**Background**

An integrator is building a cell for a packer of film-wrapped bales, who stacks two lines by hand. It needs a palletizing robot arm with its floor mounting and a gripper that takes a whole row at once. The integrator supplies conveyors, controls and guarding, and will reuse the arm elsewhere with other tools.

**Goals**

- Payload of 185 kg at the tool flange, gripper included.
- Pick rows of four bales, side by side at a pitch of 300 mm. Each is 590 mm long, 270 mm wide and 150 mm high, and weighs 15 kg. Widths may fall short by 10 mm. The film mustn't carry the weight.
- Serve row centres 1,600 to 2,500 mm from the arm's upright axis, from a pallet deck 620 mm above the floor to a stack 2,000 mm high.
- Turn through a full circle, as pallets may stand on any side.
- Main axes at 140 degrees/s, tool rotation at 420 degrees/s.
- Repeat within 0.5 mm.

**Constraints**

- 40 a year, at a works cost of at most EUR 60,000 without controls.
- Free floor between the conveyors: 1,500 x 1,500 mm.
- The site's truck lifts 1,500 kg at a time.
- Tool face to ISO 9409-1-125-6-M10.
- Supply: 400 V three-phase, 24 V and air at 6 bar.
- Dusty hall, 5 to 45 C, two shifts a day.
- If power or air fails, the arm holds its place and the bales stay gripped. Main axes need mechanical stops, in line with ISO 10218-1.
- The maker is a mid-sized machine builder with machining, sheet metal, welding, painting and assembly. Its regular suppliers cover castings, forgings, gears, profiles, mouldings, printed plastics, electronics and catalogue drives.

## Design

### What the stack asks of the arm

The gripper's paddles end 668 mm below the tool flange, and the wrist pivot sits 192 mm above it. To carry the paddles 50 mm clear of a 2,000 mm stack, the pivot must rise to 2,910 mm. For the lowest layer it drops to 1,480 mm.

Four bales weigh 60 kg. With a gripper estimated at 85 kg the job needs 145 kg, but the drives are sized for the rated 185 kg.

### Choosing the layout

| Question | Chosen | Alternative | Why it loses |
|---|---|---|---|
| Where the forearm's drive sits | On the turret, working through a crank and link | At the elbow | At 2,500 mm radius the payload, kept level and so acting at the wrist pivot, loads the shoulder with 185 x 9.81 x 1.92 = 3.5 kN m instead of 2.1. The 88 kg of motor and reducer add 1.0 |
| Mounting | Pedestal, 1,630 mm | Base on the floor | The wrist would be 2,250 mm up and 1,920 mm out from the shoulder, 2,958 mm away. The links span 2,423 |
| Holding the bales | Squeezing their sides | Suction from above | The film would carry the weight |
| Easing the shoulder | No balancer | Spring balancer | It adds cost and pivots; the price aim decides against it |

The lower arm is 1,200 mm and the forearm 1,260 mm between pivots. The elbow works between 35 and 160 degrees. Two levelling parallelograms keep the flange level, so the wrist needs no tilt motor.

### Torque, axis by axis

With the lower arm level, the shoulder carries (185 + 155) x 9.81 x 1.2 + 185 x 9.81 x 0.6 = 5.1 kN m, before the bowed link's share. The 155 kg (forearm, wrist, rocker, rods) and the second 185 kg (lower arm) are estimates, to be weighed. The forearm carries (185 + 45) x 9.81 x 1.26 = 2.8 kN m, or about 3.1 with its own weight.

| Axis | Need | Ratio | Motor at standstill | Reducer, rated / peak | Motor speed at target |
|---|---|---|---|---|---|
| Waist | acceleration only | 129 | 5.2 kN m | 3.14 / 7.84 kN m | 3,010 rpm |
| Shoulder | 5.1 kN m | 171 | 6.8 kN m | 4.9 / 12.25 kN m | 3,990 rpm |
| Forearm | about 3.1 kN m | 171 | 6.8 kN m | 4.9 / 12.25 kN m | 3,990 rpm |
| Tool | acceleration only | 57 | 570 N m | 490 / 1,225 N m | 3,980 rpm |

The shoulder's rating is a mean over the cycle, so 5.1 kN m is allowed for part of it. With the job's 145 kg the figure falls to 4.6. Power is the tighter limit: 5.5 kW / 5.1 kN m gives 62 degrees/s for a continuous lift at full load.

At the reducer's peak, the lower arm's box of about 242 x 224 mm with 11 mm walls sees some 20 MPa at its first core window, or 60 with the notch, against a fatigue limit of some 180 in ductile iron.

### Links that clear each other

At 160 degrees the line between the bowed link's pins passes 560 x sin 160 = 192 mm from the shoulder. The lower arm's hub has a radius of 192 mm, so a straight link would strike it. The bow moves the link's inner edge out by another 66 mm. The link then pulls about 3.1 / 0.192 = 16 kN, shared by two taper roller bearings at each pin.

The rear levelling rod has a similar problem. With the arm leaning right back, a straight 44 mm bar would pass only about 4 mm from the rocker's hub, so the bar is set back by 28 mm.

Elbow and wrist run on opposed taper rollers of 60 mm bore, the rods and link on 30 mm. Shims under the caps set the preload, which takes out play. The 95 mm cups in aluminium have 0.07 mm of interference; warming from 20 to 70 C takes about 11e-6 x 50 x 95 = 0.05 of it, which leaves 0.02 for tolerances.

### A full circle that still ends on a stop

A fixed 40 mm dog meeting a 50 mm post at 270 mm radius would lose 9.6 degrees each way. The dog therefore slides 48 mm each way in a guide under the turret, and meets a buffer just past 180 degrees. The drive's peak puts 7,840 / 0.27 = 29 kN on it. With a lever of 34 mm this bends the dog to about 160 MPa, and the post's 44 mm spigot to about 100. Both are quenched and tempered 42CrMo4, which yields at 650 or more.

### Taking four bales at once

Five paddles go down between and outside the bales. The middle one is fixed. Open, the paddles clear the bales by at least 5 mm. Four 50 mm bore cylinders pull the others inward with 825 N each at 5 bar. An outer bale then needs a friction coefficient of only 147 / (2 x 825) = 0.09 at rest, and the paddles are faced with rubber.

Strokes are 40 mm inside and 80 mm outside. Bales 260 mm wide use 27 and 55 of them.

If only one side holds bales, the middle paddle takes both cylinders' pull. Its 15 mm plate sees 1,650 x 170 / 8,625 = 33 MPa across the slots, and a moving one's 10 mm plate 825 x 170 / 3,833 = 37. Doubled at the corners, that stays under the 95 or so that 6061-T6 endures. Each moving paddle hangs on two size 25 runners, which take about 130 N m each of their rated 570.

### Making forty a year

| Pieces | Material | Process and what it asks |
|---|---|---|
| Base, turret, lower arm, crank, link, rods, drive flanges | Ductile iron | Sand cast, milled and bored; 1.5 degrees of draft, 3 mm of stock |
| Forearm, rocker, wrist housing, connector box | Aluminium A356 | Sand cast, machined; the forearm's core stands on prints through its belly |
| Shafts, pins, stop post and dog | 42CrMo4 | Turned |
| Pinions and centre gears | 16MnCr5 | Hobbed, case-hardened, seats ground |
| Pedestal | S235 plate | Cut and welded; top faced afterwards |
| Bearing caps | 6061-T6 | Turned |
| Gripper plates, raised frame | 6061-T6 | Plates cut and drilled; frame welded from sawn tube |
| Gripper beams | 6063-T6 profile | Sawn, drilled |
| Cable cowl, harness carrier | PA12 | Powder printed, no tooling |

Sand patterns are cheap enough for 40 sets, and give hollow arms without long welds. The forearm is aluminium because each kilogram at the elbow or beyond costs the shoulder 12 N m. The shoulder reducer's seat faces inward, where our mill can't reach between the turret's cheeks, so it is machined on a separate flange.

Motors, reducers, bearings, seals, cylinders and runners are bought. Three main axes share one motor and two share one reducer size, which helps the price.

### Cables through a turning waist

Two bundles hang in a loop inside the pedestal and rise through the hollow waist reducer. A carrier on the turret grips them in the tube's mouth, so the half turn each way spreads over 1.6 m of free cable. The wrist's branch follows the rear rod and passes through the hollow elbow shaft. A rotary feed-through takes signals and air down the tool axis.

### Building and servicing it

1. Weld, face and anchor the pedestal.
2. Bolt on the base with its waist reducer, then the turret.
3. Fit the forearm reducer and crank, lower in the lower arm with its reducer, and close the cheek with its flange.
4. Add motors, forearm, bowed link, wrist, rocker and rods.
5. Lay the harness, then hang the gripper.

Shims come out from under the caps to take up wear. Each gear room has a nipple and a plug, which is opened while greasing to spare the seals.

### Against the brief

- **Payload 185 kg:** held at standstill; the shoulder's mean load over the cycle and the tilting load on the waist's bearings are to be tested.
- **Row of four bales:** met, 260 to 270 mm wide; grip while moving to be tested.
- **Working range:** met; 2,863 mm at pallet level, and the near and high corners take the lower arm from -5 to 68 degrees (of -50 to 105), the forearm from 16 to 94 (of -12 to 124) and the elbow from 58 to 110.
- **Full circle:** met, 180 degrees each way.
- **140 degrees/s:** missed for continuous full-load lifts: at most 62 with the lower arm level, and about 100 with the forearm level. The gearing allows 140. Whether the waist gets there within a move is to be worked out from the weighed masses. The shoulder's whole range of 155 degrees takes 155 / 140 = 1.1 s, and the forearm's less. Before release, the motor's short-time curve must show 5.1 x 2.44 = 12.5 kW for that long at the shoulder and 3.1 x 2.44 = 7.6 kW at the forearm, before losses; if it doesn't, stronger motors are needed, with amplifiers to match, and their price has to be weighed against the EUR 60,000.
- **420 degrees/s:** the gearing allows it; reaching it with a full gripper is to be tested.
- **Repeatability:** to be tested.
- **Floor space:** met, 1,300 mm square.
- **Lift of 1,500 kg:** arm estimated at 1,200 kg, pedestal, about 820 kg, lifted separately; to be weighed.
- **Tool face:** met; six M10 on 125 mm, 80 H7 recess, 10 H7 dowel hole.
- **Supply:** met; the controls must add 90 V for the brakes and 5 V for the encoders.
- **Dust, heat, two shifts:** pivots and gear rooms are sealed; life to be worked out from the cycle's loads, and tested. Servo motors are usually rated at 40 C, so their maker must state the torque left at 45.
- **Power or air failure:** every motor has a spring brake; the shoulder's must hold 30 N m. The valves spring back to grip, and a non-return valve keeps the air in. To be tested.
- **Mechanical stops:** missed at the waist for a stop from full speed, and not shown elsewhere. Stops are fitted to waist, shoulder, forearm and elbow; stopping from full speed is to be tested. On the forearm's single 20 mm buffer the payload alone brings 0.5 x 185 x 3.08² = 0.88 kJ, or 44 kN over its whole height, so buffers and lugs of the last three must first be sized for such blows. The waist's buffers suit an overrun at reduced speed (6 J from the payload at 250 mm/s); after a full-speed crash, post, dog and buffers are renewed. ISO 10218-1 asks for a stop from full speed at rated load and full reach, and at 3,000 mm radius the payload alone then brings 0.5 x 185 x 7.33² = 5.0 kJ, or 100 kN even if spread over a buffer's whole 50 mm. Before release, longer steel sleeves that crush must take the place of the waist's buffers, and guide, dog and post must be sized for this energy plus the arm's own and the drive's push, which takes more room under the turret. The model doesn't have these changes yet: it still shows the present buffers, guide, dog and post.
- **Cost:** not costed; it must be priced against the EUR 60,000 before release. Shared drives, sand castings and the missing balancer serve it.

design.py (build123d, millimetres) builds the pieces and their assembly, and ends with product, the parts list, where each made piece names the folder of its shop programs. Its other words: bodies: what moves as one, the first standing still; joins: how the copies of a body hold; joints: a tree, each at 0 in the pose drawn; stops: copies that meet at the end of a range; loops: pins that close a linkage; couples: gears, screws, belts and cables; followers: pushed along until they touch; order: each copy with the way it comes from, and how far; show: about six seconds of the product at work; stands: false if it is held, hung or bolted down; mounted: what a wall, door or bench holds; yearly: how many are made in a year; drives: what moves each axis; tools: tool points with their payload; harnesses: wires and cables with their ends, holds and runs, cut to length. Part 1 of 5:

FILE: design.py
"""Two-line palletizing cell: a 185 kg parallel-link arm with a row gripper, on a pedestal among its conveyors."""
import math
from contextlib import contextmanager
from functools import cache

from build123d import *


# ---- shop practice
STOCK, DRAFT = 3, 1.5  # machining stock and draft of the castings
PRESS, PLAY = 0.02, 0.1  # on the diameter: interference of bearing seats and hubs, clearance of pilots
WARM_PRESS = {95: 0.07, 55: 0.05}  # of bearing cups in aluminium, by their size: still tight at 70 C
PITCH = {3: 0.5, 4: 0.7, 5: 0.8, 6: 1, 8: 1.25, 10: 1.5, 12: 1.75, 16: 2, 20: 2.5}
CLEAR = {3: 3.4, 4: 4.5, 5: 5.5, 6: 6.6, 8: 9, 10: 11, 12: 13.5, 16: 17.5, 20: 22}
HEAD = {3: 5.5, 4: 7, 5: 8.5, 6: 10, 8: 13, 10: 16, 12: 18, 16: 24, 20: 30}
CLINCH = {6: (8.7, 0.9, 11, 4), 8: (10.5, 2.2, 12.7, 5.5)}  # self-clinching nuts: shank, its length, body, its height
KEY = {3: 2.5, 4: 3, 5: 4, 6: 5, 8: 6, 10: 8, 12: 10, 16: 14, 20: 17}
MID = [(0, 0)]


def ring(circle, count, centre=(0, 0), start=None):
    """Spots on a bolt circle; they straddle the first axis unless a start angle is given."""
    start = 180 / count if start is None else start
    turns = [math.radians(start + 360 * k / count) for k in range(count)]
    return [(centre[0] + circle / 2 * math.cos(a), centre[1] + circle / 2 * math.sin(a)) for a in turns]


def grid(us, vs):
    return [(u, v) for u in us for v in vs]


def both(size, about=0):
    return (about - size, about + size)


def row(count, pitch, about=0):
    return [about + (k - (count - 1) / 2) * pitch for k in range(count)]


def oblong(u0, u1, v0, v1, r=0):
    return [(u0, v0, r), (u1, v0, r), (u1, v1, r), (u0, v1, r)]


# ---- the arm's skeleton, as (x, z)
PEDESTAL_H = 1630
SHOULDER = (360, 660)  # from the waist axis and the base face
LOWER_ARM, FOREARM, CRANK = 1200, 1260, 560
REAR_LEVER, FRONT_LEVER = (-490, 245), (450, 235)  # short sides of the two levelling parallelograms
ANCHOR = (SHOULDER[0] + REAR_LEVER[0], SHOULDER[1] + REAR_LEVER[1])
TOOL_X, FLANGE_Z = 220, -192  # from the wrist pivot

# ---- pedestal and base
PEDESTAL_W, PEDESTAL_WALL, FLOOR_PLATE, FLOOR_T, TOP_T = 650, 12, 1300, 30, 36
FLOOR_ANCHORS = [s for s in grid((-580, 0, 580), (-580, 0, 580)) if s != (0, 0)]
BASE_W, BASE_H, BASE_TOP, BASE_FOOT, BASE_WALL = 610, 155, 185, 35, 14
BASE_BOLTS = grid(both(265), both(215)) + grid(both(215), both(265))
BASE_DOWELS, TOP_SKIM = [(262, 262), (-262, -262)], 2  # the pedestal's top is faced after welding
BOX_W, BOX_H, BOX_D, BOX_WALL, BOX_Z = 340, 140, 170, 8, 82  # connector box behind the base
BOX_SCREWS = grid(both(140), both(46))
PANEL_SCREWS = grid(both(160), both(60))
PANEL_T, POWER_AT, SIGNAL_AT, AIR_AT, BATTERY_AT, EARTH_AT = 4, (-65, 0), (-5, 0), (-125, 0), (95, 10), (-125, -45)
EARTH_LUG = PANEL_T + 5.9  # between two nuts, each on a toothed washer
SOCKET_SCREWS = grid(both(16), both(51.5))  # size 16B bulkhead housings
BOARD_AT, BOARD_L, BOARD_W = (-85, -85), 90, 70  # encoder battery board
BOARD_HOLES = grid(both(40), both(30))
STOP_POST, POST_D, POST_TOP, POST_SOCKET, POST_SCREW_Z = (-270, 0), 50, 46, (44, 45), 26  # the post stands in a bored socket
DOG_AT, DOG_D, DOG_HEAD, DOG_L = (-STOP_POST[0], 0), 40, (70, 51.5), 103  # the post slides the dog along its guide
DOG_TRAVEL, DOG_BUFFER = 48, 50  # the dog meets a buffer at 180.6 degrees each way, and its slot's end at 186
DOG_GUIDE, DOG_SCREWS = (350, 90, 65), grid(both(155), both(28))
BASE_CLIPS, BUNDLES, LOOP_Z = grid([-250], both(60)), (26, 27), -1250  # the harness hangs down the pedestal, and twists over 1.6 m as it rises

# ---- waist; heights from the base face
WAIST_CASE, WAIST_CARRIER, WAIST_PILOT, TURRET_Z = 420, 330, 360, 300
WAIST_GEARS = dict(module=3, pinion=35, wheel=94)
WAIST_MOTOR_ANGLE, WAIST_MOTOR_Z, WAIST_GEAR_Z, DOME_Z = 252, 400, 316, 378
WAIST_MOTOR = ring(WAIST_GEARS["module"] * (WAIST_GEARS["pinion"] + WAIST_GEARS["wheel"]), 1, start=WAIST_MOTOR_ANGLE)[0]
WAIST_CASE_BOLTS = sorted(ring(392, 24, start=4.5), key=lambda s: round(math.dist(s, WAIST_MOTOR)))
PINION_BOLTS, PAD_BOLTS, RIM_BOLTS, PINION_FLOOR = WAIST_CASE_BOLTS[:2], WAIST_CASE_BOLTS[2:4], WAIST_CASE_BOLTS[4:], 308  # under the pinion, through the motor's pad, and in the open
RING_BOLTS = [s for s in RIM_BOLTS if s[0] > 50 and s[1] < -120]  # beside the shoulder ring, on cast seats
WAIST_CARRIER_BOLTS, WAIST_GEAR_BOLTS, TUBE_BOLTS = ring(260, 12), ring(150, 6), ring(100, 4)
WAIST_GEAR_SEAT, WAIST_GEAR_PILOT = 100 + PRESS, 110
WAIST_PORTS = grid([105], both(60))  # grease in and out
TURRET_CLIPS, TURRET_CLIP_Z = [(-150, 14), (54, 140)], 432
CARRIER_Z, CARRIER_JAWS, CARRIER_SCREWS = 365, both(15), grid([64], both(10))  # the turret holds both bundles in the cable tube's mouth, so that they twist only where they hang free

# ---- shoulder; across the arm's middle plane
REDUCER_D, REDUCER_PILOT, REDUCER_OUT, REDUCER_SPIGOT, REDUCER_L = 325, 270, 249, 120, 105
REDUCER_Y, MOTOR_Y, CHEEK_Y, RING_Y, FLANGE_Y = 225, 255, 295, 280, 310
RING_D, RING_BORE, RING_W, CHEEK_D, MOTOR_POCKET, SKIRT_BORE = 490, 400, 115, 410, 244, 340
CHEEK_SEAT, CHEEK_BORE, CHEEK_CIRCLE, CHEEK_COUNT, CHEEK_NOTCHES = 275, 334, 372, 20, ring(318, 4, start=0)
SEAT_NOTCHES = ring(CHEEK_CIRCLE, 5, SHOULDER, 18)  # sink the heads of the mill's clamping screws
CASE_CIRCLE, CASE_COUNT, RING_CIRCLE, RING_COUNT = 298, 20, 446, 12
OUTPUT_BOLTS, FLANGE_PORTS = ring(190, 12), grid([0], both(104))
OUTPUT_Y = REDUCER_Y - REDUCER_L
RANGES = {"shoulder": [-50, 105], "forearm": [-12, 124], "elbow": [-70, 55]}  # the controller's; the buffers bear just beyond them
OVERTRAVEL, SHORT_BUFFER, LONG_BUFFER = 0.5, 20, 60
STOP_BLOCK_X, STOP_Z, REAR_STOPS, FRONT_STOPS = (385, 442), 436, (-128, 0, 85), (-128, -40, 40)  # a block on the turret, for the lugs of crank and lower arm
ELBOW_STOPS, ELBOW_STOP_Y = ((-215, 4, SHORT_BUFFER), (235, 62, LONG_BUFFER)), both(36)  # seats (x, z) and buffers under the forearm, which meet the slopes in the lower arm's fork
WEB_Y, LEFT_CLIP, RIGHT_CLIP = 286, (-110, 610), (110, 400)

# ---- servo motors: flange, pilot, bolt circle, screw, flange thickness, body, cap, shaft, its length, key
BIG = dict(square=174, pilot=114.3, circle=200, screw=12, flange=18, body=255, cap=55, shaft=35, out=69, key=(10, 8, 40))
SMALL = dict(square=130, pilot=110, circle=145, screw=8, flange=12, body=150, cap=36, shaft=24, out=53, key=(8, 7, 32))

# ---- O-rings of 3 cord, by their mean diameter
O_RINGS = {"Motor": 125, "Tube": 87, "Waist": 370, "Arm": 278, "Tool": 168}

# ---- pivots
PRONG_IN, PRONG_OUT, HUB_Y, STUB_IN = 105, 180, 100, 45  # forks at elbow and wrist
MAIN_BEARING, MAIN_SEAL, MAIN_BEARING_Y = (60, 95, 23), (70, 90, 10), 147  # 32012
NARROW_SEAL = (70, 90, 7)  # in the rocker's inner face, where its lip runs 3.5 inside the end of the spacer's land
ROD_BEARING, ROD_SEAL = (30, 55, 17), (38, 50, 7)  # 32006
MAIN_SEAT, ROD_SEAT = MAIN_BEARING[0] + PRESS, ROD_BEARING[0] + PRESS
MAIN_CAP_D, ROD_CAP_D, MAIN_CAP_BOLTS, ROD_CAP_BOLTS = 138, 88, ring(116, 6), ring(72, 4)
SHIM, PRELOAD = 1, 0.02  # a pack of leaves under each cap's flange; with leaves taken out, its spigot presses the cup further in
SPACER_L, NUT_RING, ROCKER_IN, ROCKER_OUT = 40, 4, 196, 310
ELBOW_SEATS, SHAFT_WINDOW = (71, 72), 52  # the elbow shaft's seats in the forearm, and the slope of its cable window
EYE_D, EYE_W, EYE_GAP, CAP_SPIGOT, STUD_L = 92, 56, 3, 9, 54
FRONT_ROD_Y, REAR_ROD_Y, ROD_SET_BACK = 160, CHEEK_Y + EYE_GAP + EYE_W / 2, -28
FORK_IN, FORK_OUT, LINK_EYE = 31, 68, 27  # forks of the bowed link
COWL_CIRCLE, COWL_TURN, ROCKER_CLIP, ROD_CLIP_Z, ROD_CLIP_X, ROD_PAD = 182, 27, (-196, 76), (300, 900), 22, 22

# ---- links: rows of (along, across from, across to, side from, side to)
LOWER_ARM_ROWS = [(70, -110, 150, -66, 112), (190, -90, 165, -68, 112), (280, -76, 168, -108, 112), (460, -74, 168, -112, 112), (680, -74, 168, -112, 112),
                  (850, -76, 170, -142, 142), (1010, -80, 150, -176, 176), (1120, -82, 106, -177, 177), (LOWER_ARM, -78, 78, -177, 177)]
LOWER_ARM_WINDOWS, LOWER_ARM_WALL, CROTCH_Z = (380, 580, 780), 11, 1056  # the core stands on prints in its back
FOREARM_ROWS = [(-CRANK, -46, 48, -64, 64), (-470, -25, 98, -64, 64), (-400, 2, 142, -68, 68), (-300, 18, 212, -80, 80), (-220, 20, 252, -82, 82),
                (-110, -20, 278, -82, 82), (0, -50, 286, -82, 82), (100, -10, 287, -82, 82), (160, 48, 286, -82, 82), (240, 78, 278, -82, 82),
                (330, 76, 254, -80, 80), (440, 56, 224, -78, 78), (720, -6, 142, -75, 75), (960, -58, 70, -75, 75), (1060, -72, 44, -100, 100),
                (1170, -70, 46, -174, 174), (FOREARM, -62, 62, -177, 177)]
FOREARM_WINDOWS, FOREARM_WALL, FOREARM_CROTCH = (-335, 480, 740, 950), 13, 1120  # the core stands on prints in its belly
FOREARM_PADS = ((-50, 95), (460, 570))  # on its back, for the user's fittings
FOREARM_CLIP, FOREARM_CLIP_Z, FOREARM_MOUTH = (FOREARM_WINDOWS[1], 12), 172, -45  # the cables leave the fork off its middle, which gives their loop room
CRANK_ROWS = [(120, -150, -90, -96, 100), (200, -150, -86, -69, 80), (265, -122, -25, -55, 64), (335, -78, 45, -53, 58), (420, -65, 65, -52, 56), (CRANK, -65, 65, -48, 48)]
LINK_OUTLINE = [(38, 18, 12), (-66, 270, 260), (-66, LOWER_ARM - 270, 260), (38, LOWER_ARM - 18, 12), (-36, LOWER_ARM + 18, 12),
                (-186, LOWER_ARM - 240, 260), (-186, 240, 260), (-36, -18, 12)]
LINK_PANEL = [(-16, 102, 10), (-84, 266, 270), (-84, 570, 10), (-168, 570, 10), (-168, 245, 240), (-70, 76, 10)]  # sunk between its rims

# ---- wrist; from its pivot
TOOL = (TOOL_X, 0)
TOOL_GEARS = dict(module=2, pinion=36, wheel=64)
TOOL_MOTOR = (TOOL_X, -TOOL_GEARS["module"] * (TOOL_GEARS["pinion"] + TOOL_GEARS["wheel"]) / 2)
DECK_Z, WRIST_FLOOR, TOOL_GEAR_Z, TOOL_OUT_Z = -20, -100, -88, -172
TOOL_CASE, TOOL_PILOT, TOOL_CARRIER, TOOL_CIRCLE = 205, 160, 150, 184
TOOL_GEAR_BORE, TOOL_GEAR_BOLTS, TOOL_OUT_BOLTS = 48, ring(64, 6), ring(100, 12)
ISO_BOLTS, ISO_DOWEL = ring(125, 6), ring(125, 1, start=0)  # ISO 9409-1-125-6-M10
TOOL_CASE_BOLTS = [s for s in ring(TOOL_CIRCLE, 12) if s[1] > -80]
TUBE_KEY = (4, 17.4)  # turns the feed-through's rotor, which lifts out with its box
SIGNAL_BOX, WRIST_CLIP, WRIST_PORTS = (312, 14), (135, 22), [(180, 40), (166, -18)]

# ---- gripper; from the tool flange
POST_H, GRIP_T, BEAM_X, BEAM_Z, BEAM_L = 110, 15, 205, -285, 1430
POST_BOLTS, BRIDGE_PLATE = ring(136, 6, start=0), (220, 330)
CAGE_TUBE, CAGE_X, CAGE_Y, CAGE_POST_X, CAGE_FOOT_T, CAGE_SCREW_X = 25, (97.5, 192.5), 185, 160, 10, (122, 148)  # the open frame: its bars along and across, its posts and their feet
CAGE_Z, CAGE_POST_L = -POST_H - GRIP_T - CAGE_TUBE / 2, -POST_H - GRIP_T - CAGE_TUBE - BEAM_Z - 40 - CAGE_FOOT_T
RIB_Y, RIB_W, RIB_SCREW_Z = (206, 468, 700), 185, both(20, BEAM_Z)  # inner faces of the cross plates
GUIDE_Y, GUIDE_L, GUIDE_RAIL, GUIDE_SCREWS = [y + 127 for y in RIB_Y[:2]], 200, (11.5, 22), row(4, 60)  # profile rails of size 25 inside the beams
GUIDE_H, GUIDE_BOLTS, GUIDE_AT = 40, grid(both(25), both(17.5)), 42  # a long runner on each side takes 132 of its rated 570 N m
LUG_T, LUG_SCREWS = 20, both(29)  # the lugs that join a paddle's head to its runners
LUG_BOLTS = grid(both(RIB_W - GUIDE_H - LUG_T / 2), [BEAM_Z + z for z in LUG_SCREWS])
RAM_X, RAM_Z, RAM_NECK, RAM_L, RAM_BOLTS = 50, -283, 37, 106, grid(both(23.25), both(23.25))  # ISO 15552, bore 50
STROKES = (40, 80)
PADDLE_W, PADDLE_T, PADDLE_END, PADDLE_BOLTS = 470, 10, -668, grid(row(4, 80), [-345])
MIDDLE_T, MIDDLE_BOLTS = 15, grid((40, 120), (-345, -270))  # the fixed paddle bears two cylinders' pull, clamped between two ribs
FACING_T, FACING_H = 2, 148  # grey rubber on the gripping faces
RIB_SCREW_Y = [*both((GRIP_T + MIDDLE_T) / 2), *(side * (y + GRIP_T / 2) for y in RIB_Y for side in (1, -1))]
GUIDE_SCREW_Y = [side * y + u for y in GUIDE_Y for side in (1, -1) for u in GUIDE_SCREWS]
COVER_SCREWS, VALVE_AT, REGULATOR_AT = grid(both(150), [y + GRIP_T / 2 for y in RIB_Y[1:]]), (60, 545), (-70, 640)
VALVE_SCREW, REGULATOR_SCREW = 50, 20  # each way from their middles
COVER_CLIP, SKIRT_H = (-90, RIB_Y[1] + GRIP_T / 2), 145

# ---- pallet conveyors; each section is laid out about its middle on the floor
NEAR_LINE, FAR_LINE, EMPTY_LINE = -1850, 1905, -4640
LONG_X, SHORT_X, EMPTY_X, RAIL_X = -1060, 1460, 215, 2970
LONG, SHORT, EMPTY = 3500, 1480, 3950
ROLLERS = {LONG: (22, 158), SHORT: (7, 228), EMPTY: (17, 236)}  # count and pitch
TRESTLES = {LONG: (-1400, 100, 1600), SHORT: (-650, 580), EMPTY: (-1660, 270, 1660)}
GUARD_SCREWS = {LONG: (600, 760, 1450), SHORT: (165, 605), EMPTY: (600, 1850)}
EYES = {LONG: (600, -760, -1450), SHORT: (-605,), EMPTY: (600, 1850)}
WEB, FRAME_T, FRAME_LIP, FRAME_LOW, FRAME_TOP = 665, 4, 60, 345, 505
ROLLER_D, ROLLER_Z, AXLE_D, CHAIN_IN = 63.5, 448, 17, 25
CHAIN_H, CHAIN_W, SPROCKET_D, CHAIN_ROOM = 11.8, 17, 45.3, 36  # ISO 606 08B-1 on 14 teeth stands 34.45 over a roller's axis, and its rail 36
LEG_T, LEG_SCREWS, LEG_FOOT, FOOT_Y, TIE_Z = 10, grid(both(55), [378]), 150, 700, 225
DRIVE_AT, DRIVE_Y, MOTOR_PLATE_T, GEAR_BOLTS = (-135, 245), -586, 8, grid(both(50), both(50))  # from a trestle
SNUB, TAKE_UP, RETURN_DROP = (27, 90), 12, 65  # the tensioner from the drive and its travel each way; the return idler under the rollers
COVER_X, COVER_H, DRIVE_COVER_SCREWS = (-265, -47), {"Drive cover": 245, "Deck drive cover": 75}, grid((-235, -115), [-WEB - 34])  # from a trestle
GUARD_Y = WEB + 34
CURTAIN_H, CURTAIN_Y, CURTAIN_Z, CURTAIN_SCREWS = 1240, 790, 890, grid((80, 190), [GUARD_Y])
PALLET_H = 142
STATION_X, STATION_Z, STOP_W = 474, 350, 60  # the pallet stop rises between two rollers
ROD_D, ROD_AT, BLOCK_H, BLOCK_SCREW = 16, 10, 60, -12  # side guides stand on rods, which a knob clamps in a block
PALLET_RAIL, LANE_RAIL = (5, 50, 1350, (145, 45)), (3, 80, 1040, (355, 100))  # thickness, height, length and flare

# ---- shuttle
GAUGE, RAIL_L, RAIL_W, RAIL_H, RAIL_Y, TIE_PITCH, TIE_T = 980, 2860, 35, 12, -1440, 1235, 5
WHEEL_D, WHEEL_FLANGE, WHEEL_Y, CHEEK_X, CHEEK_T, SHUTTLE_BEAM_W = 150, 6, 560, 450, 10, 80
WHEEL_Z = RAIL_H + WHEEL_D / 2
DECK_SCREWS, DECK_DRIVE_X, OVERRUN = grid(both(400), [GUARD_Y]), CHEEK_X + 30, 100
DRIVE_BOX_AT, DRIVE_BOX_SCREWS, SHUTTLE_CLIP = (-130, 150), grid(both(120), both(72)), (420, 215)
PACK_AT, PACK_SCREWS = (-380, 150), grid(both(90), both(72))  # the shuttle runs on a battery
COIL_AT, COIL_W, COIL_H, COIL_GAP, COIL_SCREWS = (-340, 130), 160, 18, 22, grid(both(50, 130), [110])  # which a floor pad charges across an air gap while it waits for a pallet

# ---- row tables, by length: middle, half width, underside, rollers, the posts on floor and conveyor, the pushers' place and sides, the row stop's reach, and nuts for other fittings
TABLES = {2360: dict(at=(2445, -1095), half=690, low=770, rollers=27, post=-960, prop=NEAR_LINE - GUARD_Y, pusher=20, sides=(1, -1), stop=30, nuts=(235, 400, 1075), eyes=(-950, 950)),
          1800: dict(at=(2320, 1480), half=500, low=840, rollers=20, post=1080, prop=FAR_LINE + GUARD_Y, pusher=-500, sides=(1,), stop=80, nuts=(30, 740), eyes=(-740, -80))}
TABLE_TOP, TABLE_ROLLER_D, TABLE_ROLLER_Z, TABLE_PITCH = 1180, 50, 1130, 85
STAND_X = [SHORT_X + x + 50 for x in GUARD_SCREWS[SHORT]]
TABLE_TIE_Z, TABLE_END_Z, TABLE_DRIVE, HOOP_X, HOOP_H = 1010, (885, 950), (-550, 960), both(235), 300
LANE_GUIDES = ((1, 1840, 140), (-1, 1400, 420))  # on the far table: side, face, length of the rods
LANE_X, LANE_Z, LANE_AT, LANE_TRAVEL, LANE_SCREWS, LANE_BOLTS = HOOP_X[0] + 40, TABLE_TOP + HOOP_H + 25, -70, 500, row(3, 500), grid(both(18), both(25))  # the near table's lane plate
ENTRY_ROLLERS, ENTRY_GAP = {"Entry roller": (100, 1038, 1172), "Lead-in roller": (40, 1168, 1164)}, 1020  # diameter, x and z: they carry a bale on over the crest of the climbing belt; the deck's roller at the gap is left out
ENTRY_HALF, ENTRY_T, ENTRY_RISE, ENTRY_SCREWS = 598, 15, 45, (1075, 1155)  # the thick roller can be set higher in its blocks
ENTRY_WALL, ENTRY_WALL_H, ENTRY_WALL_SCREWS = (330, 985), 80, (400, 950)
BLOCK_BOLTS, YOKE_BOLTS = grid(both(55), (-30, -90)), grid(both(55), both(16))  # of a guided cylinder
SLIDES = {80: (40, 30), 500: (20, 90), 700: (25, 30)}  # by stroke: guide rods, and the yoke's face from the block when drawn in
PUSHER_STROKE, PUSHER_RODS, PUSHER_H, PUSHER_BOLTS = 500, grid(both(115), [0]), 50, grid(both(65), (-14, -46))  # the row pushers' air cylinders measure their stroke, and stop at any place

# ---- belts
BELTS = ((3750, -820), (3345, 1685))  # the upper drums
BELT_L, BELT_HALF, BELT_SLOPE, BELT_Z, DRUM_D, BELT_T = 2250, 250, 6.5, 1105, 100, 3
BED_SCREWS, RAIL_SCREWS, HANGER_SCREWS = grid((300, 1100, 1900), [15]), grid((930, 1980), (-38, -14)), grid((90, 150), [-25])
BELT_RAIL, BELT_RAIL_AT, BELT_LANE, BELT_ROD_L = (3, 90, 1510, (120, 28)), (2160, 135), 195, 200  # the guides' entry, and half their gap as set; it sets from 270 to 490
BRACKET_X, BRACKET_Z, BRACKET_W, BRACKET_T, WING_STUD = [x for x, _ in RAIL_SCREWS[::2]], (-55, BELT_RAIL_AT[1] + 22), 30, 20, 20
DRUM_PLATE_T, JACK_Y, JACK_X = 10, BELT_HALF + 15, -46  # the plates that carry the driven drum, and the idler's jack screws
BELT_LEG_AT, BELT_LEG_L = (2080, -38), 730
CURVE_AT, CURVE_R, CURVE_Z, CURVE_LOW, CURVE_TOP = (5785, 2665), 980, 900, 710, 920
SPLAY, KNEE_OUT, SHIN_FOOT, CURVE_FLARE = 45, 160, 120, (3, 40, 60, (120, 32))  # the legs splay down to a knee, and stand upright from there
KNEE_Z = CURVE_LOW - 50 - KNEE_OUT / math.tan(math.radians(SPLAY))
CURVE_SWEEP, CURVE_NOSE, CURVE_CHEEKS = 84, 5.5, (723, 1223)  # degrees of the walls and from them to a drum; the cheeks along a drum's axis
CURVE_WALLS, CURVE_RAILS, CURVE_RAIL_Z, CURVE_POSTS = (CURVE_R - BELT_HALF - 3, CURVE_R + BELT_HALF), (807, 1150), (970, 1010), row(4, 22, CURVE_SWEEP / 2)
CURVE_ROD_L, ROD_FLAT, TAB_HALF, TAB_SCREW, TAB_SLOT = 140, 5, 28, 15, 16  # the rods hold the rails by slotted tabs, so that each rail sets 25 either way
CONE = math.degrees(math.atan(DRUM_D / 2 / CURVE_R))  # the drums taper to the curve's centre, so each radius of the belt runs at its own speed
BEAD_R, BEAD_RAILS, BEAD_SCREWS = 1208, {"Top": 1207.8, "Return": 1200.4}, row(4, 19, CURVE_SWEEP / 2)  # rails hold the belt's bead out

# ---- pallet dispenser, sheet placer and magazine; across from the empty line
PORTAL_X, PORTAL_Y, PORTAL_H, STACK_X, STACK_Z, STACK_COUNT = -55, 860, 1400, -1010, 750, 5
LIFT_SHAFT_Z, LIFT_Z, LIFT_T, LIFT_LEAD, LIFT_RANGE = PORTAL_H + 100, 1080, 20, 40, [-25, 295]  # a ball screw hangs from a bevel gearbox in the beam
JACK_BOLTS, NUT_BOLTS = grid(both(45), both(45)), grid(both(25), both(50))
COLUMN_COVER_Z, COLUMN_COVER_SCREWS, COLUMN_HOLE_Z = 330, ring(105, 4), 170
JACK_STUB, LINE_SHAFT_END, SET_SCREW_AT = (65, 115), PORTAL_Y + 95, 90  # a keyed shaft slips over each of the gearbox's stubs
SWITCH_SCREWS, SWITCH_AT = grid(both(6), [-LIFT_T / 2]), SHORT_BUFFER + 10  # the limit switches trip 10 before the buffers, and 15 past the set-down
TRACK_H, TRACK_BOLTS, TRACK_Y, TRACK_Z, PAD_T = 48, grid(both(25), both(25)), 800, 830, 25  # profile rails of size 35 carry the stack's overhang
CARRIAGE_X, CARRIAGE_Z, LIFT_TRACK, FORK_TRACK = PORTAL_X - 100 - PAD_T - TRACK_H, 965, 680, 280
FORK_Y, FORK_T, FORK_STROKE, TOE_Z = 612, 15, 160, STACK_Z + 120  # the toes lie under the lowest pallet's deck boards
TOE_X, TOE_W, TOE_L = (STACK_X - 265, STACK_X + 215), 140, 150  # they reach between the blocks of a stack that lies either way round
GUIDE_ARM_Y = (540, 440)  # the stack's guides are screwed on for a width of 1200 or 1000
LIFT_RUNNERS, FORK_RUNNERS, FORK_RAM_X = grid(both(TRACK_Y), both(90, CARRIAGE_Z)), grid([FORK_Y - 78], both(100, CARRIAGE_Z)), CARRIAGE_X - LIFT_T - 35
FORK_CLIPS, PORTAL_CLIPS = grid(both(90), [CARRIAGE_Z + 110]), grid(both(350), [PORTAL_H + 40])
PLACER_X, PLACER_POSTS, PLACER_Z, PLACER_ENDS, PLACER_AT = 485, (-1040, 870), 1090, (-1960, 1200), -560
GUIDE_ARM, PLACER_OVERHANG, BUMPER_AT = 328, 115, (-2055, 610)
MAST_X, MAST_DROP, MAST_STROKE, MAST_ROD_L, MAST_WALL = 750, 250, 700, 1030, 76  # the bracket's upright leg stands so far from the beam's middle
MAST_CLIP = (42, -42)  # on the bracket; it leads the valve's cable and hose under the bow
MAST_RODS, MAST_BOLTS, MAST_VALVE = grid(both(150), [0]), grid(both(35), both(36)), (102, 62)
CUP_X, CUP_Y, CUP_EAR, CUP_ROD_L, SPINE_X = (85, 575), both(360, -285), 35, 800, (-70, 610)  # the cups' clamps slide on two rods through the spine
CHAIN_AT, TRAY_Z, LINK_H, MAST_CHAIN_AT = (-130, -300), 156, 35, (27, -160, 330)  # where the two energy chains are screwed on
CHAINS = {"Energy chain": (90, 95, 1300, 970), "Mast energy chain": (60, 75, 330, 560)}  # width, radius, and the runs from the bend to the screwed and to the driven end
TRAY_HOLES = [(CHAIN_AT[0] + y, CHAIN_AT[1] - x) for x, y in ((-10, -37), (-10, 37), (-40, -17.5))]
DRIVER_Y, DRIVER_Z, CHAIN_POST_X, CHAIN_POST_Z = -45, TRAY_Z + 2 * CHAINS["Energy chain"][1] + LINK_H + 0.5, MAST_CHAIN_AT[0] + 2 * CHAINS["Mast energy chain"][1] + LINK_H + 0.5, 75
EJECTOR_X, EJECTOR_SCREWS = sum(CUP_X) / 2 + CUP_EAR, grid(both(38), [0])
MAGAZINE_AT, MAGAZINE_HALF, MAGAZINE_H, MAGAZINE_KNOBS = (1140, -6000), (610, 510), 740, grid(both(225, -25), [45])

# ---- what the cell handles
BALE, BALES = (590, 270, 150), ((1820, 1280), (1820, 1580), (2600, 1690))
GRIP_PITCH, FIRST_BALE, STAND_OFF = BALE[1] + PADDLE_T + 2 * FACING_T, (MIDDLE_T + BALE[1]) / 2 + FACING_T, 8.5  # open, the middle paddle stands off the first bale
BALE_SHIFT = BALES[1][1] - BALES[0][1] - GRIP_PITCH
LINE_DECK, TABLE_DECK = ROLLER_Z + ROLLER_D / 2, TABLE_ROLLER_Z + TABLE_ROLLER_D / 2
PALLET_AT = (LONG_X + STATION_X + STOP_W / 2 + 600, FAR_LINE)  # against its stop
PALLET_RUN, LIFT, DROP = 1300, 300, LINE_DECK + PALLET_H - TABLE_DECK


# ======== features
WAYS = {"+X": (1, 0, 0), "-X": (-1, 0, 0), "+Y": (0, 1, 0), "-Y": (0, -1, 0), "+Z": (0, 0, 1), "-Z": (0, 0, -1)}
ON_FLOOR = (Align.CENTER, Align.CENTER, Align.MIN)
FEATURES = []  # stock and machined features of the pieces as they are built, for their programs


def point(way, level, spot=(0, 0)):
    """A spot gives the two coordinates across a way, in the order x, y, z; level is the third."""
    across = list(spot[:2])
    across.insert("XYZ".index(way[-1]), level)
    return Vector(*across)


def seat(way, level, spot=(0, 0), spin=0):
    """The place at a spot, with its z along the way."""
    return Plane(point(way, level, spot), x_dir=(0, 1, 0) if way[1] == "X" else (1, 0, 0), z_dir=WAYS[way]).location * Rot(0, 0, spin)


def side_way(side, axis="Y"):
    return ("+" if side > 0 else "-") + axis


def contour(corners, closed=True):
    """A wire through (point, radius) corners."""
    arcs = []
    for k, (here, r) in enumerate(corners):
        if not r:
            arcs.append((here, None, here))
            continue
        a, b = ((corners[n % len(corners)][0] - here).normalized() for n in (k - 1, k + 1))
        half = math.radians(a.get_angle(b)) / 2
        arcs.append((here + a * (r / math.tan(half)), here + (a + b).normalized() * (r / math.sin(half) - r), here + b * (r / math.tan(half))))
    edges = []
    for k, (start, crown, end) in enumerate(arcs):
        if crown is not None:
            edges.append(Edge.make_three_point_arc(start, crown, end))
        following = arcs[(k + 1) % len(arcs)][0]
        if (closed or k + 1 < len(arcs)) and (following - end).length > 1e-6:
            edges.append(Edge.make_line(end, following))
    return Wire(edges)


def sketch(axis, level, outline):
    """A face square to an axis, from corners (u, v) or (u, v, radius)."""
    return Face(contour([(point(axis, level, c), c[2] if len(c) > 2 else 0) for c in outline]))


def prism(axis, lo, hi, outline, mode=Mode.ADD):
    extrude(sketch(axis, lo, outline), hi - lo, dir=WAYS["+" + axis], mode=mode)


def window(axis, lo, hi, outline):
    prism(axis, lo, hi, outline, Mode.SUBTRACT)


def rod(axis, lo, hi, d, spot=(0, 0)):
    return Solid.make_cylinder(d / 2, abs(hi - lo), Plane(seat("+" + axis, min(lo, hi), spot, 17)))


def boss(axis, lo, hi, d, spots=MID, mode=Mode.ADD):
    add([rod(axis, lo, hi, d, s) for s in spots], mode=mode)


def pierce(axis, lo, hi, d, spots=MID):
    boss(axis, lo, hi, d, spots, Mode.SUBTRACT)


def turned(*profile):
    """Revolves (diameter, z) corners about z."""
    FEATURES.append(dict(kind="turned", profile=profile))
    revolve(sketch("Y", 0, [(d / 2, z) for d, z in profile]), Axis.Z)


def sleeve(bore, d, lo, hi, c=0.5):
    turned((bore + 2 * c, lo), (d - 2 * c, lo), (d, lo + c), (d, hi - c), (d - 2 * c, hi), (bore + 2 * c, hi), (bore, hi - c), (bore, lo + c))


def machined(kind, way, level, spots, d, depth, profile, **more):
    """Cuts a round feature of (diameter, depth) corners at each spot of a face that looks along the way."""
    FEATURES.append(dict(kind=kind, way=way, level=level, spots=spots, d=d, depth=depth, **more))
    corners = [(0, -profile[0][1]), *[(across / 2, -down) for across, down in profile], (0, -profile[-1][1])]
    cutter = Solid.revolve(sketch("Y", 0, corners), 360, Axis.Z)
    add([cutter.moved(seat(way, level, s, 29)) for s in spots], mode=Mode.SUBTRACT)


def faced(way, level, spots, d, cored=0, height=STOCK + 1):
    machined("faced", way, level, spots, d, 0, [(d, -height), (d, 0)], cored=cored, height=height)


def bored(way, level, spots, d, depth, cored=0, lead=0.8, through=False):
    """A seat, with its lead-in."""
    mouth = [(d + 2 * lead, 0), (d, lead)] if lead else [(d, 0)]
    machined("bored", way, level, spots, d, depth, [*mouth, (d, depth)], cored=cored, lead=lead, through=through)


def drilled(way, level, spots, d, depth, kind="drilled"):
    machined(kind, way, level, spots, d, depth, [(d, 0), (d, depth)])


def counterbored(way, level, spots, size, sunk, depth):
    drilled(way, level, spots, HEAD[size] + 2, sunk, "sunk")
    drilled(way, level, spots, CLEAR[size], depth)


def tapped(way, level, spots, size, depth, through=False):
    core = size - PITCH[size]
    below = [] if through else [(core, depth), (core, depth + 3 * PITCH[size])]
    machined("tapped", way, level, spots, size, depth, [(size, 0), (size, depth), *below], through=through)


def tooling_holes(axis, spots, *walls):
    """Through each wall (from, to), for the screws that hold a casting on the mill's table"""
    for outer, inner in walls:
        drilled(side_way(outer - inner, axis), outer, spots, CLEAR[6], abs(outer - inner), "tooling")


def spigot(way, level, d, outer, height):
    """Clears a shoulder round a pilot on the way's axis."""
    FEATURES.append(dict(kind="spigot", way=way, level=level, spots=MID, d=d, depth=0, outer=outer, height=height))
    add(Solid.revolve(sketch("Y", 0, oblong(d / 2, outer / 2, 0, height)), 360, Axis.Z).moved(seat(way, level)), mode=Mode.SUBTRACT)


def ring_groove(way, level, spot, d):
    """For an O-ring of 3 cord, at its mean diameter."""
    FEATURES.append(dict(kind="grooved", way=way, level=level, spots=[spot], d=d, depth=2.3))
    add(Solid.revolve(sketch("Y", 0, oblong(d / 2 - 2, d / 2 + 2, -2.3, 0)), 360, Axis.Z).moved(seat(way, level, spot)), mode=Mode.SUBTRACT)


def pocket(way, level, spot, sizes, r, depth):
    """Milled about a spot, with corners of radius r."""
    FEATURES.append(dict(kind="pocket", way=way, level=level, spots=[spot], sizes=sizes, d=2 * r, depth=depth))
    window(way[1], level, level - depth * sum(WAYS[way]), oblong(*both(sizes[0] / 2, spot[0]), *both(sizes[1] / 2, spot[1]), r))


def slab(axis, lo, hi, outline, edge=0, parting=0):
    """A cast plate, drafted both ways from the parting, with rounded edges. Its outline holds nearest the parting."""
    widest, halves = min(max(parting, lo), hi), []
    for end in (lo, hi):
        if end != widest:
            plane = Plane(seat(side_way(end - widest, axis), widest))
            corners = [(plane.to_local_coords(point(axis, widest, c)), c[2]) for c in outline]
            turning = sum(a.cross(b).Z for (a, _), (b, _) in zip(corners, corners[1:] + corners[:1]))
            half = Solid.extrude_taper(Face(contour(corners if turning > 0 else corners[::-1])), (0, 0, abs(end - widest)), DRAFT)
            halves.append((half.fillet(edge, half.faces().sort_by(Axis.Z)[-1].edges()) if edge else half).moved(plane.location))
    return halves[0].fuse(halves[1]) if len(halves) > 1 else halves[0]


def barrel(axis, lo, hi, d, spot=(0, 0), edge=0, parting=0):
    """A round cast boss, drafted like a slab."""
    widest = min(max(parting, lo), hi)
    rim = [(d / 2 - abs(h - widest) * math.tan(math.radians(DRAFT)), h, 0 if h == widest else edge) for h in sorted({lo, widest, hi})]
    return Solid.revolve(sketch("Y", 0, [(0, lo), *rim, (0, hi)]), 360, Axis.Z).moved(seat("+" + axis, 0, spot, 97))


def eased(rows, x):
    """The row at x, on curves through the given rows that never overshoot them."""
    k = max(n for n in range(len(rows) - 1) if rows[n][0] <= x + 1e-6)
    span = rows[k + 1][0] - rows[k][0]
    t, sizes = (x - rows[k][0]) / span, []
    for i in range(1, 5):
        rates = [(b[i] - a[i]) / (b[0] - a[0]) for a, b in zip(rows, rows[1:])]
        slopes = [rates[0], *(2 * p * q / (p + q) if p * q > 0 else 0 for p, q in zip(rates, rates[1:])), rates[-1]]
        sizes.append((1 - t) ** 2 * ((1 + 2 * t) * rows[k][i] + t * span * slopes[k]) + t * t * ((3 - 2 * t) * rows[k + 1][i] + (t - 1) * span * slopes[k + 1]))
    return sizes


def blend(arc):
    """The cubic that follows an arc, so that a loft's faces are cubic too."""
    arm = 4 / 3 * arc.radius * math.tan(arc.length / arc.radius / 4)
    return Edge.make_bezier(arc @ 0, arc @ 0 + (arc % 0) * arm, arc @ 1 - (arc % 1) * arm, arc @ 1)


def sculpted(rows, plane, corner, wall=0, span=None):
    """A link lofted through box sections with round corners, drafted from the plane; with a wall, the room inside it."""
    start, end = span or (rows[0][0], rows[-1][0])
    count, lean, sections = round((end - start) / 55), math.tan(math.radians(DRAFT)), []
    for k in range(count + 1):
        x = start + (end - start) * k / count
        here, ahead = eased(rows, x), eased(rows, x + 1)
        y0, y1, z0, z1 = (a + inward * wall * math.hypot(1, b - a) for a, b, inward in zip(here, ahead, (1, -1, 1, -1)))
        corners = [(y0, 0, 0), (y0 - z0 * lean, z0, corner), (y1 + z0 * lean, z0, corner), (y1, 0, 0), (y1 - z1 * lean, z1, corner), (y0 + z1 * lean, z1, corner)]
        section = contour([(plane.from_local_coords((x, y, z)), r) for y, z, r in corners])
        sections.append(Wire([blend(edge) if edge.geom_type == GeomType.CIRCLE else edge for edge in section.edges()]))
    return Solid.make_loft(sections)


def poured(casting):
    """The raw casting: its skin less its cores."""
    skin, cores = casting
    add(skin)
    for core in cores:
        add(core, mode=Mode.SUBTRACT)


def hobbed(module, teeth, lo, hi, backlash=0.15):
    """Cuts involute gaps of 20 degrees; a tooth stands on +x."""
    FEATURES.append(dict(kind="hobbed", module=module, teeth=teeth, lo=lo, hi=hi, backlash=backlash))
    pitch, slant = module * teeth / 2, math.radians(20)
    base, root, tip = pitch * math.cos(slant), pitch - 1.25 * module, pitch + 1.1 * module

    def flank(r, side):
        roll = math.acos(min(base / r, 1))
        angle = (math.pi * module / 2 + backlash) / (2 * pitch) + math.tan(roll) - roll - math.tan(slant) + slant
        return Vector(r * math.cos(angle), side * r * math.sin(angle), lo)

    arcs = [Edge.make_three_point_arc(*(flank(r, side) for r in (root, pitch, tip))) for side in (1, -1)]
    gap = Solid.extrude(Face(Wire([*arcs, *(Edge.make_line(flank(r, 1), flank(r, -1)) for r in (root, tip))])), (0, 0, hi - lo))
    add([gap.rotate(Axis.Z, (k + 0.5) * 360 / teeth) for k in range(teeth)], mode=Mode.SUBTRACT)


def broached(wide, top, lo, hi):
    FEATURES.append(dict(kind="keyway", w=wide, to=top, lo=lo, hi=hi))
    window("Z", lo, hi, oblong(0, top, *both(wide / 2)))


def keyway(motor, lo, hi):
    """DIN 6885, in a hub on that motor's shaft."""
    broached(motor["key"][0], motor["shaft"] / 2 + 3.3, lo, hi)


def zero_mark(level, spot):
    """Lines up with the next link's mark at the axis' zero, where the encoder is set"""
    drilled("+Z", level, [spot], 5, 6, "mark")


def swung(outline, angle):
    """An (x, z) outline, turned about y."""
    return [(*tuple(Vector(x, 0, z).rotate(Axis.Y, angle))[::2], r) for x, z, r in outline]


def stop_angles(axis):
    return RANGES[axis][0] - OVERTRAVEL, RANGES[axis][1] + OVERTRAVEL


def hub_lugs(axis):
    """The outlines of the two lugs that meet the turret's rear and front buffers."""
    rear, front, tip = STOP_BLOCK_X[0] - SHORT_BUFFER - SHOULDER[0], STOP_BLOCK_X[1] + SHORT_BUFFER - SHOULDER[0], STOP_Z - SHOULDER[1] - 22
    lugs = ([(rear, -176, 5), (rear, tip, 6), (rear - 24, tip, 8), (rear - 66, -168, 5)], [(front, -146, 5), (front, tip, 6), (front + 24, tip, 8), (front + 52, -96, 5)])
    return [swung(lug, -angle) for lug, angle in zip(lugs, stop_angles(axis))]


def crotch_slopes(wall=0):
    """The outlines of the room behind and before the lower arm's crotch, whose slopes lie square to the elbow's buffers; with a wall, so much further in."""
    rooms = [oblong(*both(125, x), z - high - wall, z + 90) for x, z, high in ELBOW_STOPS]
    return [[(x, z + LOWER_ARM) for x, z, _ in swung(room, angle)] for room, angle in zip(rooms, stop_angles("elbow"))]


def plate(t, outline):
    """Flat sheet, lying on z = 0."""
    FEATURES.append(dict(kind="plate", t=t))
    prism("Z", 0, t, outline)


def disc(t, d):
    FEATURES.append(dict(kind="plate", t=t))
    boss("Z", 0, t, d)


def folded(t, x0, x1, path):
    """Sheet folded along x. The path (y, z) is one of its faces, the metal lies to its left, and the inner radius is 1.5 t."""
    FEATURES.append(dict(kind="folded", t=t, path=path, radius=1.5 * t))
    corners = [Vector(y, z) for y, z in path]
    runs = [(b - a).normalized() for a, b in zip(corners, corners[1:])]
    near, far = [], []
    for here, before, after in zip(corners, runs[:1] + runs, runs + runs[-1:]):
        turn = before.cross(after).Z
        other = here + Vector(0, 0, 1).cross(before + after) * (t / (1 + before.dot(after)))
        radii = (0, 0) if abs(turn) < 1e-6 else (2.5 * t, 1.5 * t) if turn > 0 else (1.5 * t, 2.5 * t)
        near.append((here.X, here.Y, radii[0]))
        far.append((other.X, other.Y, radii[1]))
    prism("X", x0, x1, near + far[::-1])


def sawn(length, w, h=0, wall=0):
    """A length of stock along x, about its middle: round bar, flat bar or box section."""
    FEATURES.append(dict(kind="sawn", length=length, w=w, h=h, wall=wall))
    if not h:
        boss("X", *both(length / 2), w)
        return
    prism("X", *both(length / 2), oblong(*both(w / 2), *both(h / 2), 2 * wall))
    if wall:
        window("X", *both(length / 2), oblong(*both(w / 2 - wall), *both(h / 2 - wall), wall))


# ======== the arm's castings: each as poured (skin and cores), then as machined
def motor_seat(way, level, spot, motor, depth, spin=0, through=False, bore=8):
    bored(way, level, [spot], motor["pilot"], bore, cored=motor["pilot"] - 10)
    tapped(way, level, ring(motor["circle"], 4, spot, 45 + spin), motor["screw"], depth, through)
    ring_groove(way, level, spot, O_RINGS["Motor"])


def main_bearing_seats(spot, press=PRESS):
    for side in (1, -1):
        way, level = side_way(side), side * PRONG_OUT
        faced(way, level, [spot], 176, cored=66)
        bored(way, level, [spot], MAIN_BEARING[1] - press, PRONG_OUT - MAIN_BEARING_Y + 2, cored=66)
        bored(way, side * (MAIN_BEARING_Y - 2), [spot], MAIN_SEAL[1], 14, cored=62)
        tapped(way, level, [(spot[0] + u, spot[1] + v) for u, v in MAIN_CAP_BOLTS], 6, 15)


def rod_bearing_seat(side, level, spot, bearings, press=PRESS):
    way, depth = side_way(side), CAP_SPIGOT + bearings * ROD_BEARING[2]
    faced(way, side * level, [spot], 118)
    bored(way, side * level, [spot], ROD_BEARING[1] - press, depth)
    bored(way, side * (level - depth), [spot], ROD_SEAL[1], 10.5 if bearings == 2 else 12.5, lead=0.4, through=True)
    tapped(way, side * level, [(spot[0] + u, spot[1] + v) for u, v in ROD_CAP_BOLTS], 5, 13)


def stud_seat(side, level, spot, thick):
    """For a rod's stud, which a keeper draws in from the boss's other side."""
    faced(side_way(side), level, [spot], 126)
    bored(side_way(side), level, [spot], 30, STUD_L + 2)
    drilled(side_way(-side), level - side * thick, [spot], 46, thick - STUD_L - 1, "sunk")


def prong_bosses(spot):
    """In a fork's core: room for the two bearing bosses, and the core of their bores."""
    for side in (1, -1):
        pierce("Y", side * PRONG_IN, side * PRONG_OUT, 116, [spot])
    add(barrel("Y", *both(PRONG_OUT + 40), 88, spot))


def extruded(lo, hi, outline):
    return Solid.extrude(sketch("Y", lo, outline), (0, hi - lo, 0))


@cache
def base_casting():
    half, post_boss = BASE_W / 2, oblong(STOP_POST[0] - 32, -185, *both(48), 24)
    with BuildPart() as skin:
        add(slab("Z", -STOCK, BASE_FOOT + 2, oblong(*both(half), *both(half), 45), 5, -STOCK))
        arm = [(half, -180, 20), (half, 180, 20), (225, 180, 25), (180, 225, 25)]
        cross = [(*Vector(x, y).rotate(Axis.Z, a), r) for a in (0, 90, 180, 270) for x, y, r in arm]
        add(slab("Z", -STOCK, BASE_H, [(x * 0.99, y * 0.99, r) for x, y, _, r in cross], 12, -STOCK))
        add(barrel("Z", 100, BASE_TOP + STOCK, 400, edge=10))
        prism("X", -half - 2, -half + 12, oblong(*both(BOX_W / 2 - 6), 8, BASE_H - 5, 12))
        add(slab("Z", 100, BASE_TOP + STOCK, post_boss, 3))
    with BuildPart() as room:
        inner = half - BASE_WALL - 3
        arm = [(inner, -162, 12), (inner, 162, 12), (216, 162, 30), (162, 216, 30)]
        cross = [(*Vector(x, y).rotate(Axis.Z, a), r) for a in (0, 90, 180, 270) for x, y, r in arm]
        add(slab("Z", -45, BASE_H - 18, [(x, y, r) for x, y, _, r in cross], 6, -STOCK))
        add(barrel("Z", 100, BASE_TOP + 45, 122, parting=100))
        add(slab("X", -half - 50, -half + 60, oblong(*both(125), 42, 124, 20), parting=0))
        add(slab("Z", 118, BASE_H, post_boss, 3, BASE_H), mode=Mode.SUBTRACT)
        for spot in BASE_CLIPS:
            add(barrel("Z", 104, BASE_H, 32, spot, 3, BASE_H), mode=Mode.SUBTRACT)
    return skin.part, [room.part]


def make_base():
    with BuildPart() as base:
        poured(base_casting())
        faced("-Z", 0, MID, 860, cored=500)
        drilled("-Z", 0, BASE_DOWELS, 12, 20, "reamed")
        drilled("+Z", BASE_H, BASE_CLIPS, CLEAR[6], BASE_H - 104)
        faced("+Z", BASE_TOP, MID, 410, cored=114)
        bored("+Z", BASE_TOP, MID, 170, 16, cored=114)
        tapped("+Z", BASE_TOP, WAIST_CARRIER_BOLTS, 16, 32)
        faced("+Z", BASE_FOOT, BASE_BOLTS, 36)
        drilled("+Z", BASE_FOOT, BASE_BOLTS, CLEAR[20], BASE_FOOT)
        faced("+Z", BASE_TOP, [STOP_POST], 170)
        bored("+Z", BASE_TOP, [STOP_POST], *POST_SOCKET)
        tapped("+Z", BASE_TOP - POST_SOCKET[1], [STOP_POST], 12, 22, through=True)
        tooling_holes("Z", [(250, 0), *grid([-100], both(240))], (BASE_H, BASE_H - 20))
        tapped("-X", -BASE_W / 2 - 2, [(y, BOX_Z + z) for y, z in BOX_SCREWS], 8, 24, through=True)
    return base.part

@cache
def connector_box_casting():
    with BuildPart() as skin:
        add(slab("X", -BOX_D - STOCK, STOCK, oblong(*both(BOX_W / 2 + 3), *both(BOX_H / 2 + 3), 14), parting=-BOX_D - STOCK))
        prism("Z", *both(4, -BOX_H / 2), oblong(-BOX_D - STOCK, -30, *both(42, BOARD_AT[1])))
    with BuildPart() as room:
        w, h = BOX_W / 2 - BOX_WALL, BOX_H / 2 - BOX_WALL
        prism("X", -BOX_D - 40, -10, [(s * y, s * z, 6) for s in (1, -1) for y, z in ((w, 18 - h), (w, h - 18), (w - 18, h), (18 - w, h))])
        prism("X", -20, 40, oblong(*both(125), *both(42), 20))
    return skin.part, [room.part]


def make_connector_box():
    with BuildPart() as box:
        poured(connector_box_casting())
        faced("+X", 0, MID, 390, cored=76)
        drilled("+X", 0, BOX_SCREWS, CLEAR[8], 10)
        faced("-X", -BOX_D, MID, 390, cored=120)
        tapped("-X", -BOX_D, PANEL_SCREWS, 6, 15)
        drilled("-Z", -BOX_H / 2 - 4, [(BOARD_AT[0] + u, BOARD_AT[1] + v) for u, v in BOARD_HOLES], CLEAR[3], 12)
    return box.part


@cache
def turret_casting():
    x, z = SHOULDER
    floor = TURRET_Z - STOCK
    with BuildPart() as skin:
        add(barrel("Z", floor, 332, 480, edge=8))
        add(slab("Z", floor + 6, 328, [(-150, -150, 30), (-70, -292, 40), (290, -292, 60), (360, -100, 60), (360, 100, 60), (290, 292, 60), (-190, 292, 40), (-190, 100, 30)], 8))
        add(barrel("Z", 320, DOME_Z + STOCK, 346, edge=18))
        add(slab("Z", floor + 4, WAIST_MOTOR_Z + STOCK, [(u, v, 28) for u, v in ring(270, 4, WAIST_MOTOR, WAIST_MOTOR_ANGLE + 45)], 4))
        add(barrel("Y", -RING_Y - STOCK, RING_W - RING_Y, RING_D, SHOULDER, 6, -RING_Y - STOCK))
        add(slab("Y", -276, -244, [(-30, 310, 12), (280, 310, 60), (450, 385, 80), (520, 500, 12), (150, 620, 12), (85, 450, 200), (-30, 350, 12)], 6, -260))
        add(barrel("Y", 222, CHEEK_SEAT + STOCK + 1, CHEEK_D + 6, SHOULDER, 3, 260))
        add(slab("Y", 242, 278, [(80, 310, 12), (280, 310, 60), (440, 400, 80), (500, 540, 12), (180, 660, 12), (125, 480, 200)], 6, 260))
        prism("X", 228, 272, [(-250, 315), (250, 315), (250, 500), (205, 490, 12), (120, 385, 40), (-120, 385, 40), (-205, 470, 12), (-250, 470)])  # braces both cheeks on the floor
        prism("X", 100, 230, [(205, 315), (250, 315), (250, 400), (236, 400)])
        # the bracket that anchors the rear levelling rod: a post, and a beam to the left cheek
        add(slab("Y", 244, 281, [(-178, 310, 12), (-40, 310, 12), (-50, 680, 40), (210, 650, 20), (x - 40, z + 190, 20), (0, z + 190, 60), (ANCHOR[0] + 36, ANCHOR[1] + 40, 20),
                                 (ANCHOR[0] - 54, ANCHOR[1] + 14, 20)], 7, 260))
        add(barrel("Y", CHEEK_Y - 75, CHEEK_Y + STOCK, 120, ANCHOR, 6, 260))
        add(slab("Y", -255, 255, [(260, 312, 14), (350, 325, 14), (430, 392, 14), (400, 412, 14), (335, 362, 14), (260, 362, 14)]))
        prism("Y", -150, 110, [(STOP_BLOCK_X[0], 365, 12), (STOP_BLOCK_X[1], 400, 12), (STOP_BLOCK_X[1], 462, 5), (STOP_BLOCK_X[0], 462, 5)])
        prism("Z", floor, 310, oblong(*both(DOG_GUIDE[1] / 2, DOG_AT[0]), *both(DOG_GUIDE[0] / 2), 6))
        for v, u in DOG_SCREWS:
            add(barrel("Z", 320, 340, 34, (DOG_AT[0] + u, v), 3))
        pierce("Z", 328, 345, 24, RING_BOLTS)
        for spot in TURRET_CLIPS:
            add(barrel("Z", 350, TURRET_CLIP_Z + 2, 32, spot, 3))
        for spot in SEAT_NOTCHES:
            add(barrel("Y", CHEEK_SEAT - 8, 290, 22, spot, parting=290), mode=Mode.SUBTRACT)
        add(barrel("Y", 260, WEB_Y + 2, 32, LEFT_CLIP, 3))
        add(barrel("Y", -WEB_Y - 2, -260, 32, RIGHT_CLIP, 3))
    with BuildPart() as gear_room:
        add(barrel("Z", 250, 346, 306, edge=4, parting=floor))
        boss("Z", 250, TURRET_Z + 5 - STOCK, WAIST_PILOT - 2 * STOCK)
        add(barrel("Z", 300, 430, 94, parting=floor))
        add(barrel("Z", PINION_FLOOR, 360, 126, WAIST_MOTOR, 4))
        add(barrel("Z", 330, 450, 108, WAIST_MOTOR, parting=floor))
    return skin.part, [gear_room.part, rod("Y", 180, 330, CHEEK_BORE - 6, SHOULDER), rod("Y", -330, -130, RING_BORE - 6, SHOULDER), rod("Y", 190, 330, 24, ANCHOR)]


def make_turret():
    with BuildPart() as turret:
        poured(turret_casting())
        faced("-Z", TURRET_Z, MID, WAIST_CASE + 8, cored=WAIST_PILOT - 16, height=STOCK)
        bored("-Z", TURRET_Z, MID, WAIST_PILOT, 5, cored=296)
        bored("-Z", 346, MID, 125, 12, cored=84)  # H7: the outer ring stands still, and slips in as the turret comes down
        bored("-Z", 346, MID, 112, 16, cored=88, lead=0)
        faced("+Z", DOME_Z, MID, 150, cored=84)
        bored("+Z", DOME_Z, MID, 100, 10, cored=84)
        pocket("-Z", TURRET_Z - STOCK, DOG_AT, (DOG_GUIDE[1] + 8, DOG_GUIDE[0] + 8), 12, STOCK)
        tapped("-Z", TURRET_Z, [(DOG_AT[0] + u, v) for v, u in DOG_SCREWS], 16, 25)
        faced("+Z", 328, [s for s in RIM_BOLTS if s not in RING_BOLTS], 24, height=5)
        drilled("-Z", TURRET_Z, RIM_BOLTS + PINION_BOLTS, CLEAR[12], 28)
        drilled("-Z", TURRET_Z, PAD_BOLTS, CLEAR[12], WAIST_MOTOR_Z - TURRET_Z - 13)
        drilled("+Z", WAIST_MOTOR_Z, PAD_BOLTS, HEAD[12] + 2, 13, "sunk")
        faced("+Z", WAIST_MOTOR_Z, [WAIST_MOTOR], 240, cored=100, height=20)
        motor_seat("+Z", WAIST_MOTOR_Z, WAIST_MOTOR, BIG, 22, WAIST_MOTOR_ANGLE, bore=44)
        faced("+Z", DOME_Z, WAIST_PORTS, 22)
        tapped("+Z", DOME_Z, WAIST_PORTS, 10, 32, through=True)
        tapped("+Z", DOME_Z, CARRIER_SCREWS, 6, 11)
        faced("+Z", TURRET_CLIP_Z, TURRET_CLIPS, 36)
        tapped("+Z", TURRET_CLIP_Z, TURRET_CLIPS, 6, 15)
        faced("+Y", CHEEK_SEAT, [SHOULDER], CHEEK_D + 10, cored=CHEEK_BORE - 20, height=7)
        bored("+Y", CHEEK_SEAT, [SHOULDER], CHEEK_BORE, 16, cored=CHEEK_BORE - 8)
        tapped("+Y", CHEEK_SEAT, ring(CHEEK_CIRCLE, CHEEK_COUNT, SHOULDER), 12, 28)
        faced("-Y", -RING_Y, [SHOULDER], RING_D + 6, cored=380)
        bored("-Y", -RING_Y, [SHOULDER], RING_BORE, 20, cored=RING_BORE - 8)
        tapped("-Y", -RING_Y, ring(RING_CIRCLE, RING_COUNT, SHOULDER), 16, 32)
        stud_seat(1, CHEEK_Y, ANCHOR, 75)
        for side, spot in ((1, LEFT_CLIP), (-1, RIGHT_CLIP)):
            faced(side_way(side), side * WEB_Y, [spot], 36)
            tapped(side_way(side), side * WEB_Y, [spot], 6, 15)
        tooling_holes("Z", [(-170, 200)], (328, TURRET_Z))
        tooling_holes("Z", grid([328], row(3, 70)), (385, TURRET_Z))
        tooling_holes("Z", ring(440, 9, start=0)[1:6], (332, TURRET_Z - STOCK))
        tooling_holes("Y", [(-110, 480), (-20, 760), (80, 760)], (281, 243))
        tooling_holes("Y", SEAT_NOTCHES, (CHEEK_SEAT - 8, 221))
        for way, x, ys in zip(("-X", "+X"), STOP_BLOCK_X, (REAR_STOPS, FRONT_STOPS)):
            tapped(way, x, grid(ys, [STOP_Z]), 10, 21)
        for level, spot in ((332, (-224, 0)), (SHOULDER[1] + CHEEK_D / 2 + 3, (SHOULDER[0], 235)), (SHOULDER[1] + RING_D / 2 - 2, (SHOULDER[0], -180))):
            zero_mark(level, spot)
    return turret.part


@cache
def cheek_flange_casting():
    with BuildPart() as skin:
        add(barrel("Y", -CHEEK_Y, STOCK - CHEEK_SEAT, CHEEK_D, edge=3, parting=-CHEEK_Y))
        add(barrel("Y", -CHEEK_SEAT - 5, 13 - CHEEK_SEAT, CHEEK_BORE + 6, edge=2, parting=-CHEEK_Y))
        add(barrel("Y", -CHEEK_SEAT, STOCK - REDUCER_Y, REDUCER_D + 2, edge=3, parting=-CHEEK_Y))
        for spot in CHEEK_NOTCHES:
            add(barrel("Y", 13 - CHEEK_SEAT, -200, 26, spot), mode=Mode.SUBTRACT)
    return skin.part, [barrel("Y", -335, -MOTOR_Y - STOCK, MOTOR_POCKET + 8, parting=-CHEEK_Y) + barrel("Y", -285, -190, 108, parting=-CHEEK_Y)]


def make_cheek_flange():
    with BuildPart() as flange:  # a piece of its own, as the mill can't reach between the cheeks
        poured(cheek_flange_casting())
        faced("+Y", -REDUCER_Y, MID, REDUCER_D + 10, cored=100)
        bored("+Y", -REDUCER_Y, MID, REDUCER_PILOT, 7, cored=100)
        spigot("+Y", -CHEEK_SEAT, CHEEK_BORE - PLAY, CHEEK_D + 10, 15)
        tooling_holes("Y", CHEEK_NOTCHES, (-CHEEK_Y, 13 - CHEEK_SEAT))
        faced("-Y", -MOTOR_Y, MID, MOTOR_POCKET, cored=100)
        motor_seat("-Y", -MOTOR_Y, (0, 0), BIG, 33, through=True)
        tapped("-Y", -MOTOR_Y, FLANGE_PORTS, 10, 24, through=True)
        counterbored("-Y", -CHEEK_Y, ring(CASE_CIRCLE, CASE_COUNT), 12, 13, CHEEK_Y - REDUCER_Y)
        counterbored("-Y", -CHEEK_Y, ring(CHEEK_CIRCLE, CHEEK_COUNT), 12, 7, CHEEK_Y - CHEEK_SEAT)
    return flange.part
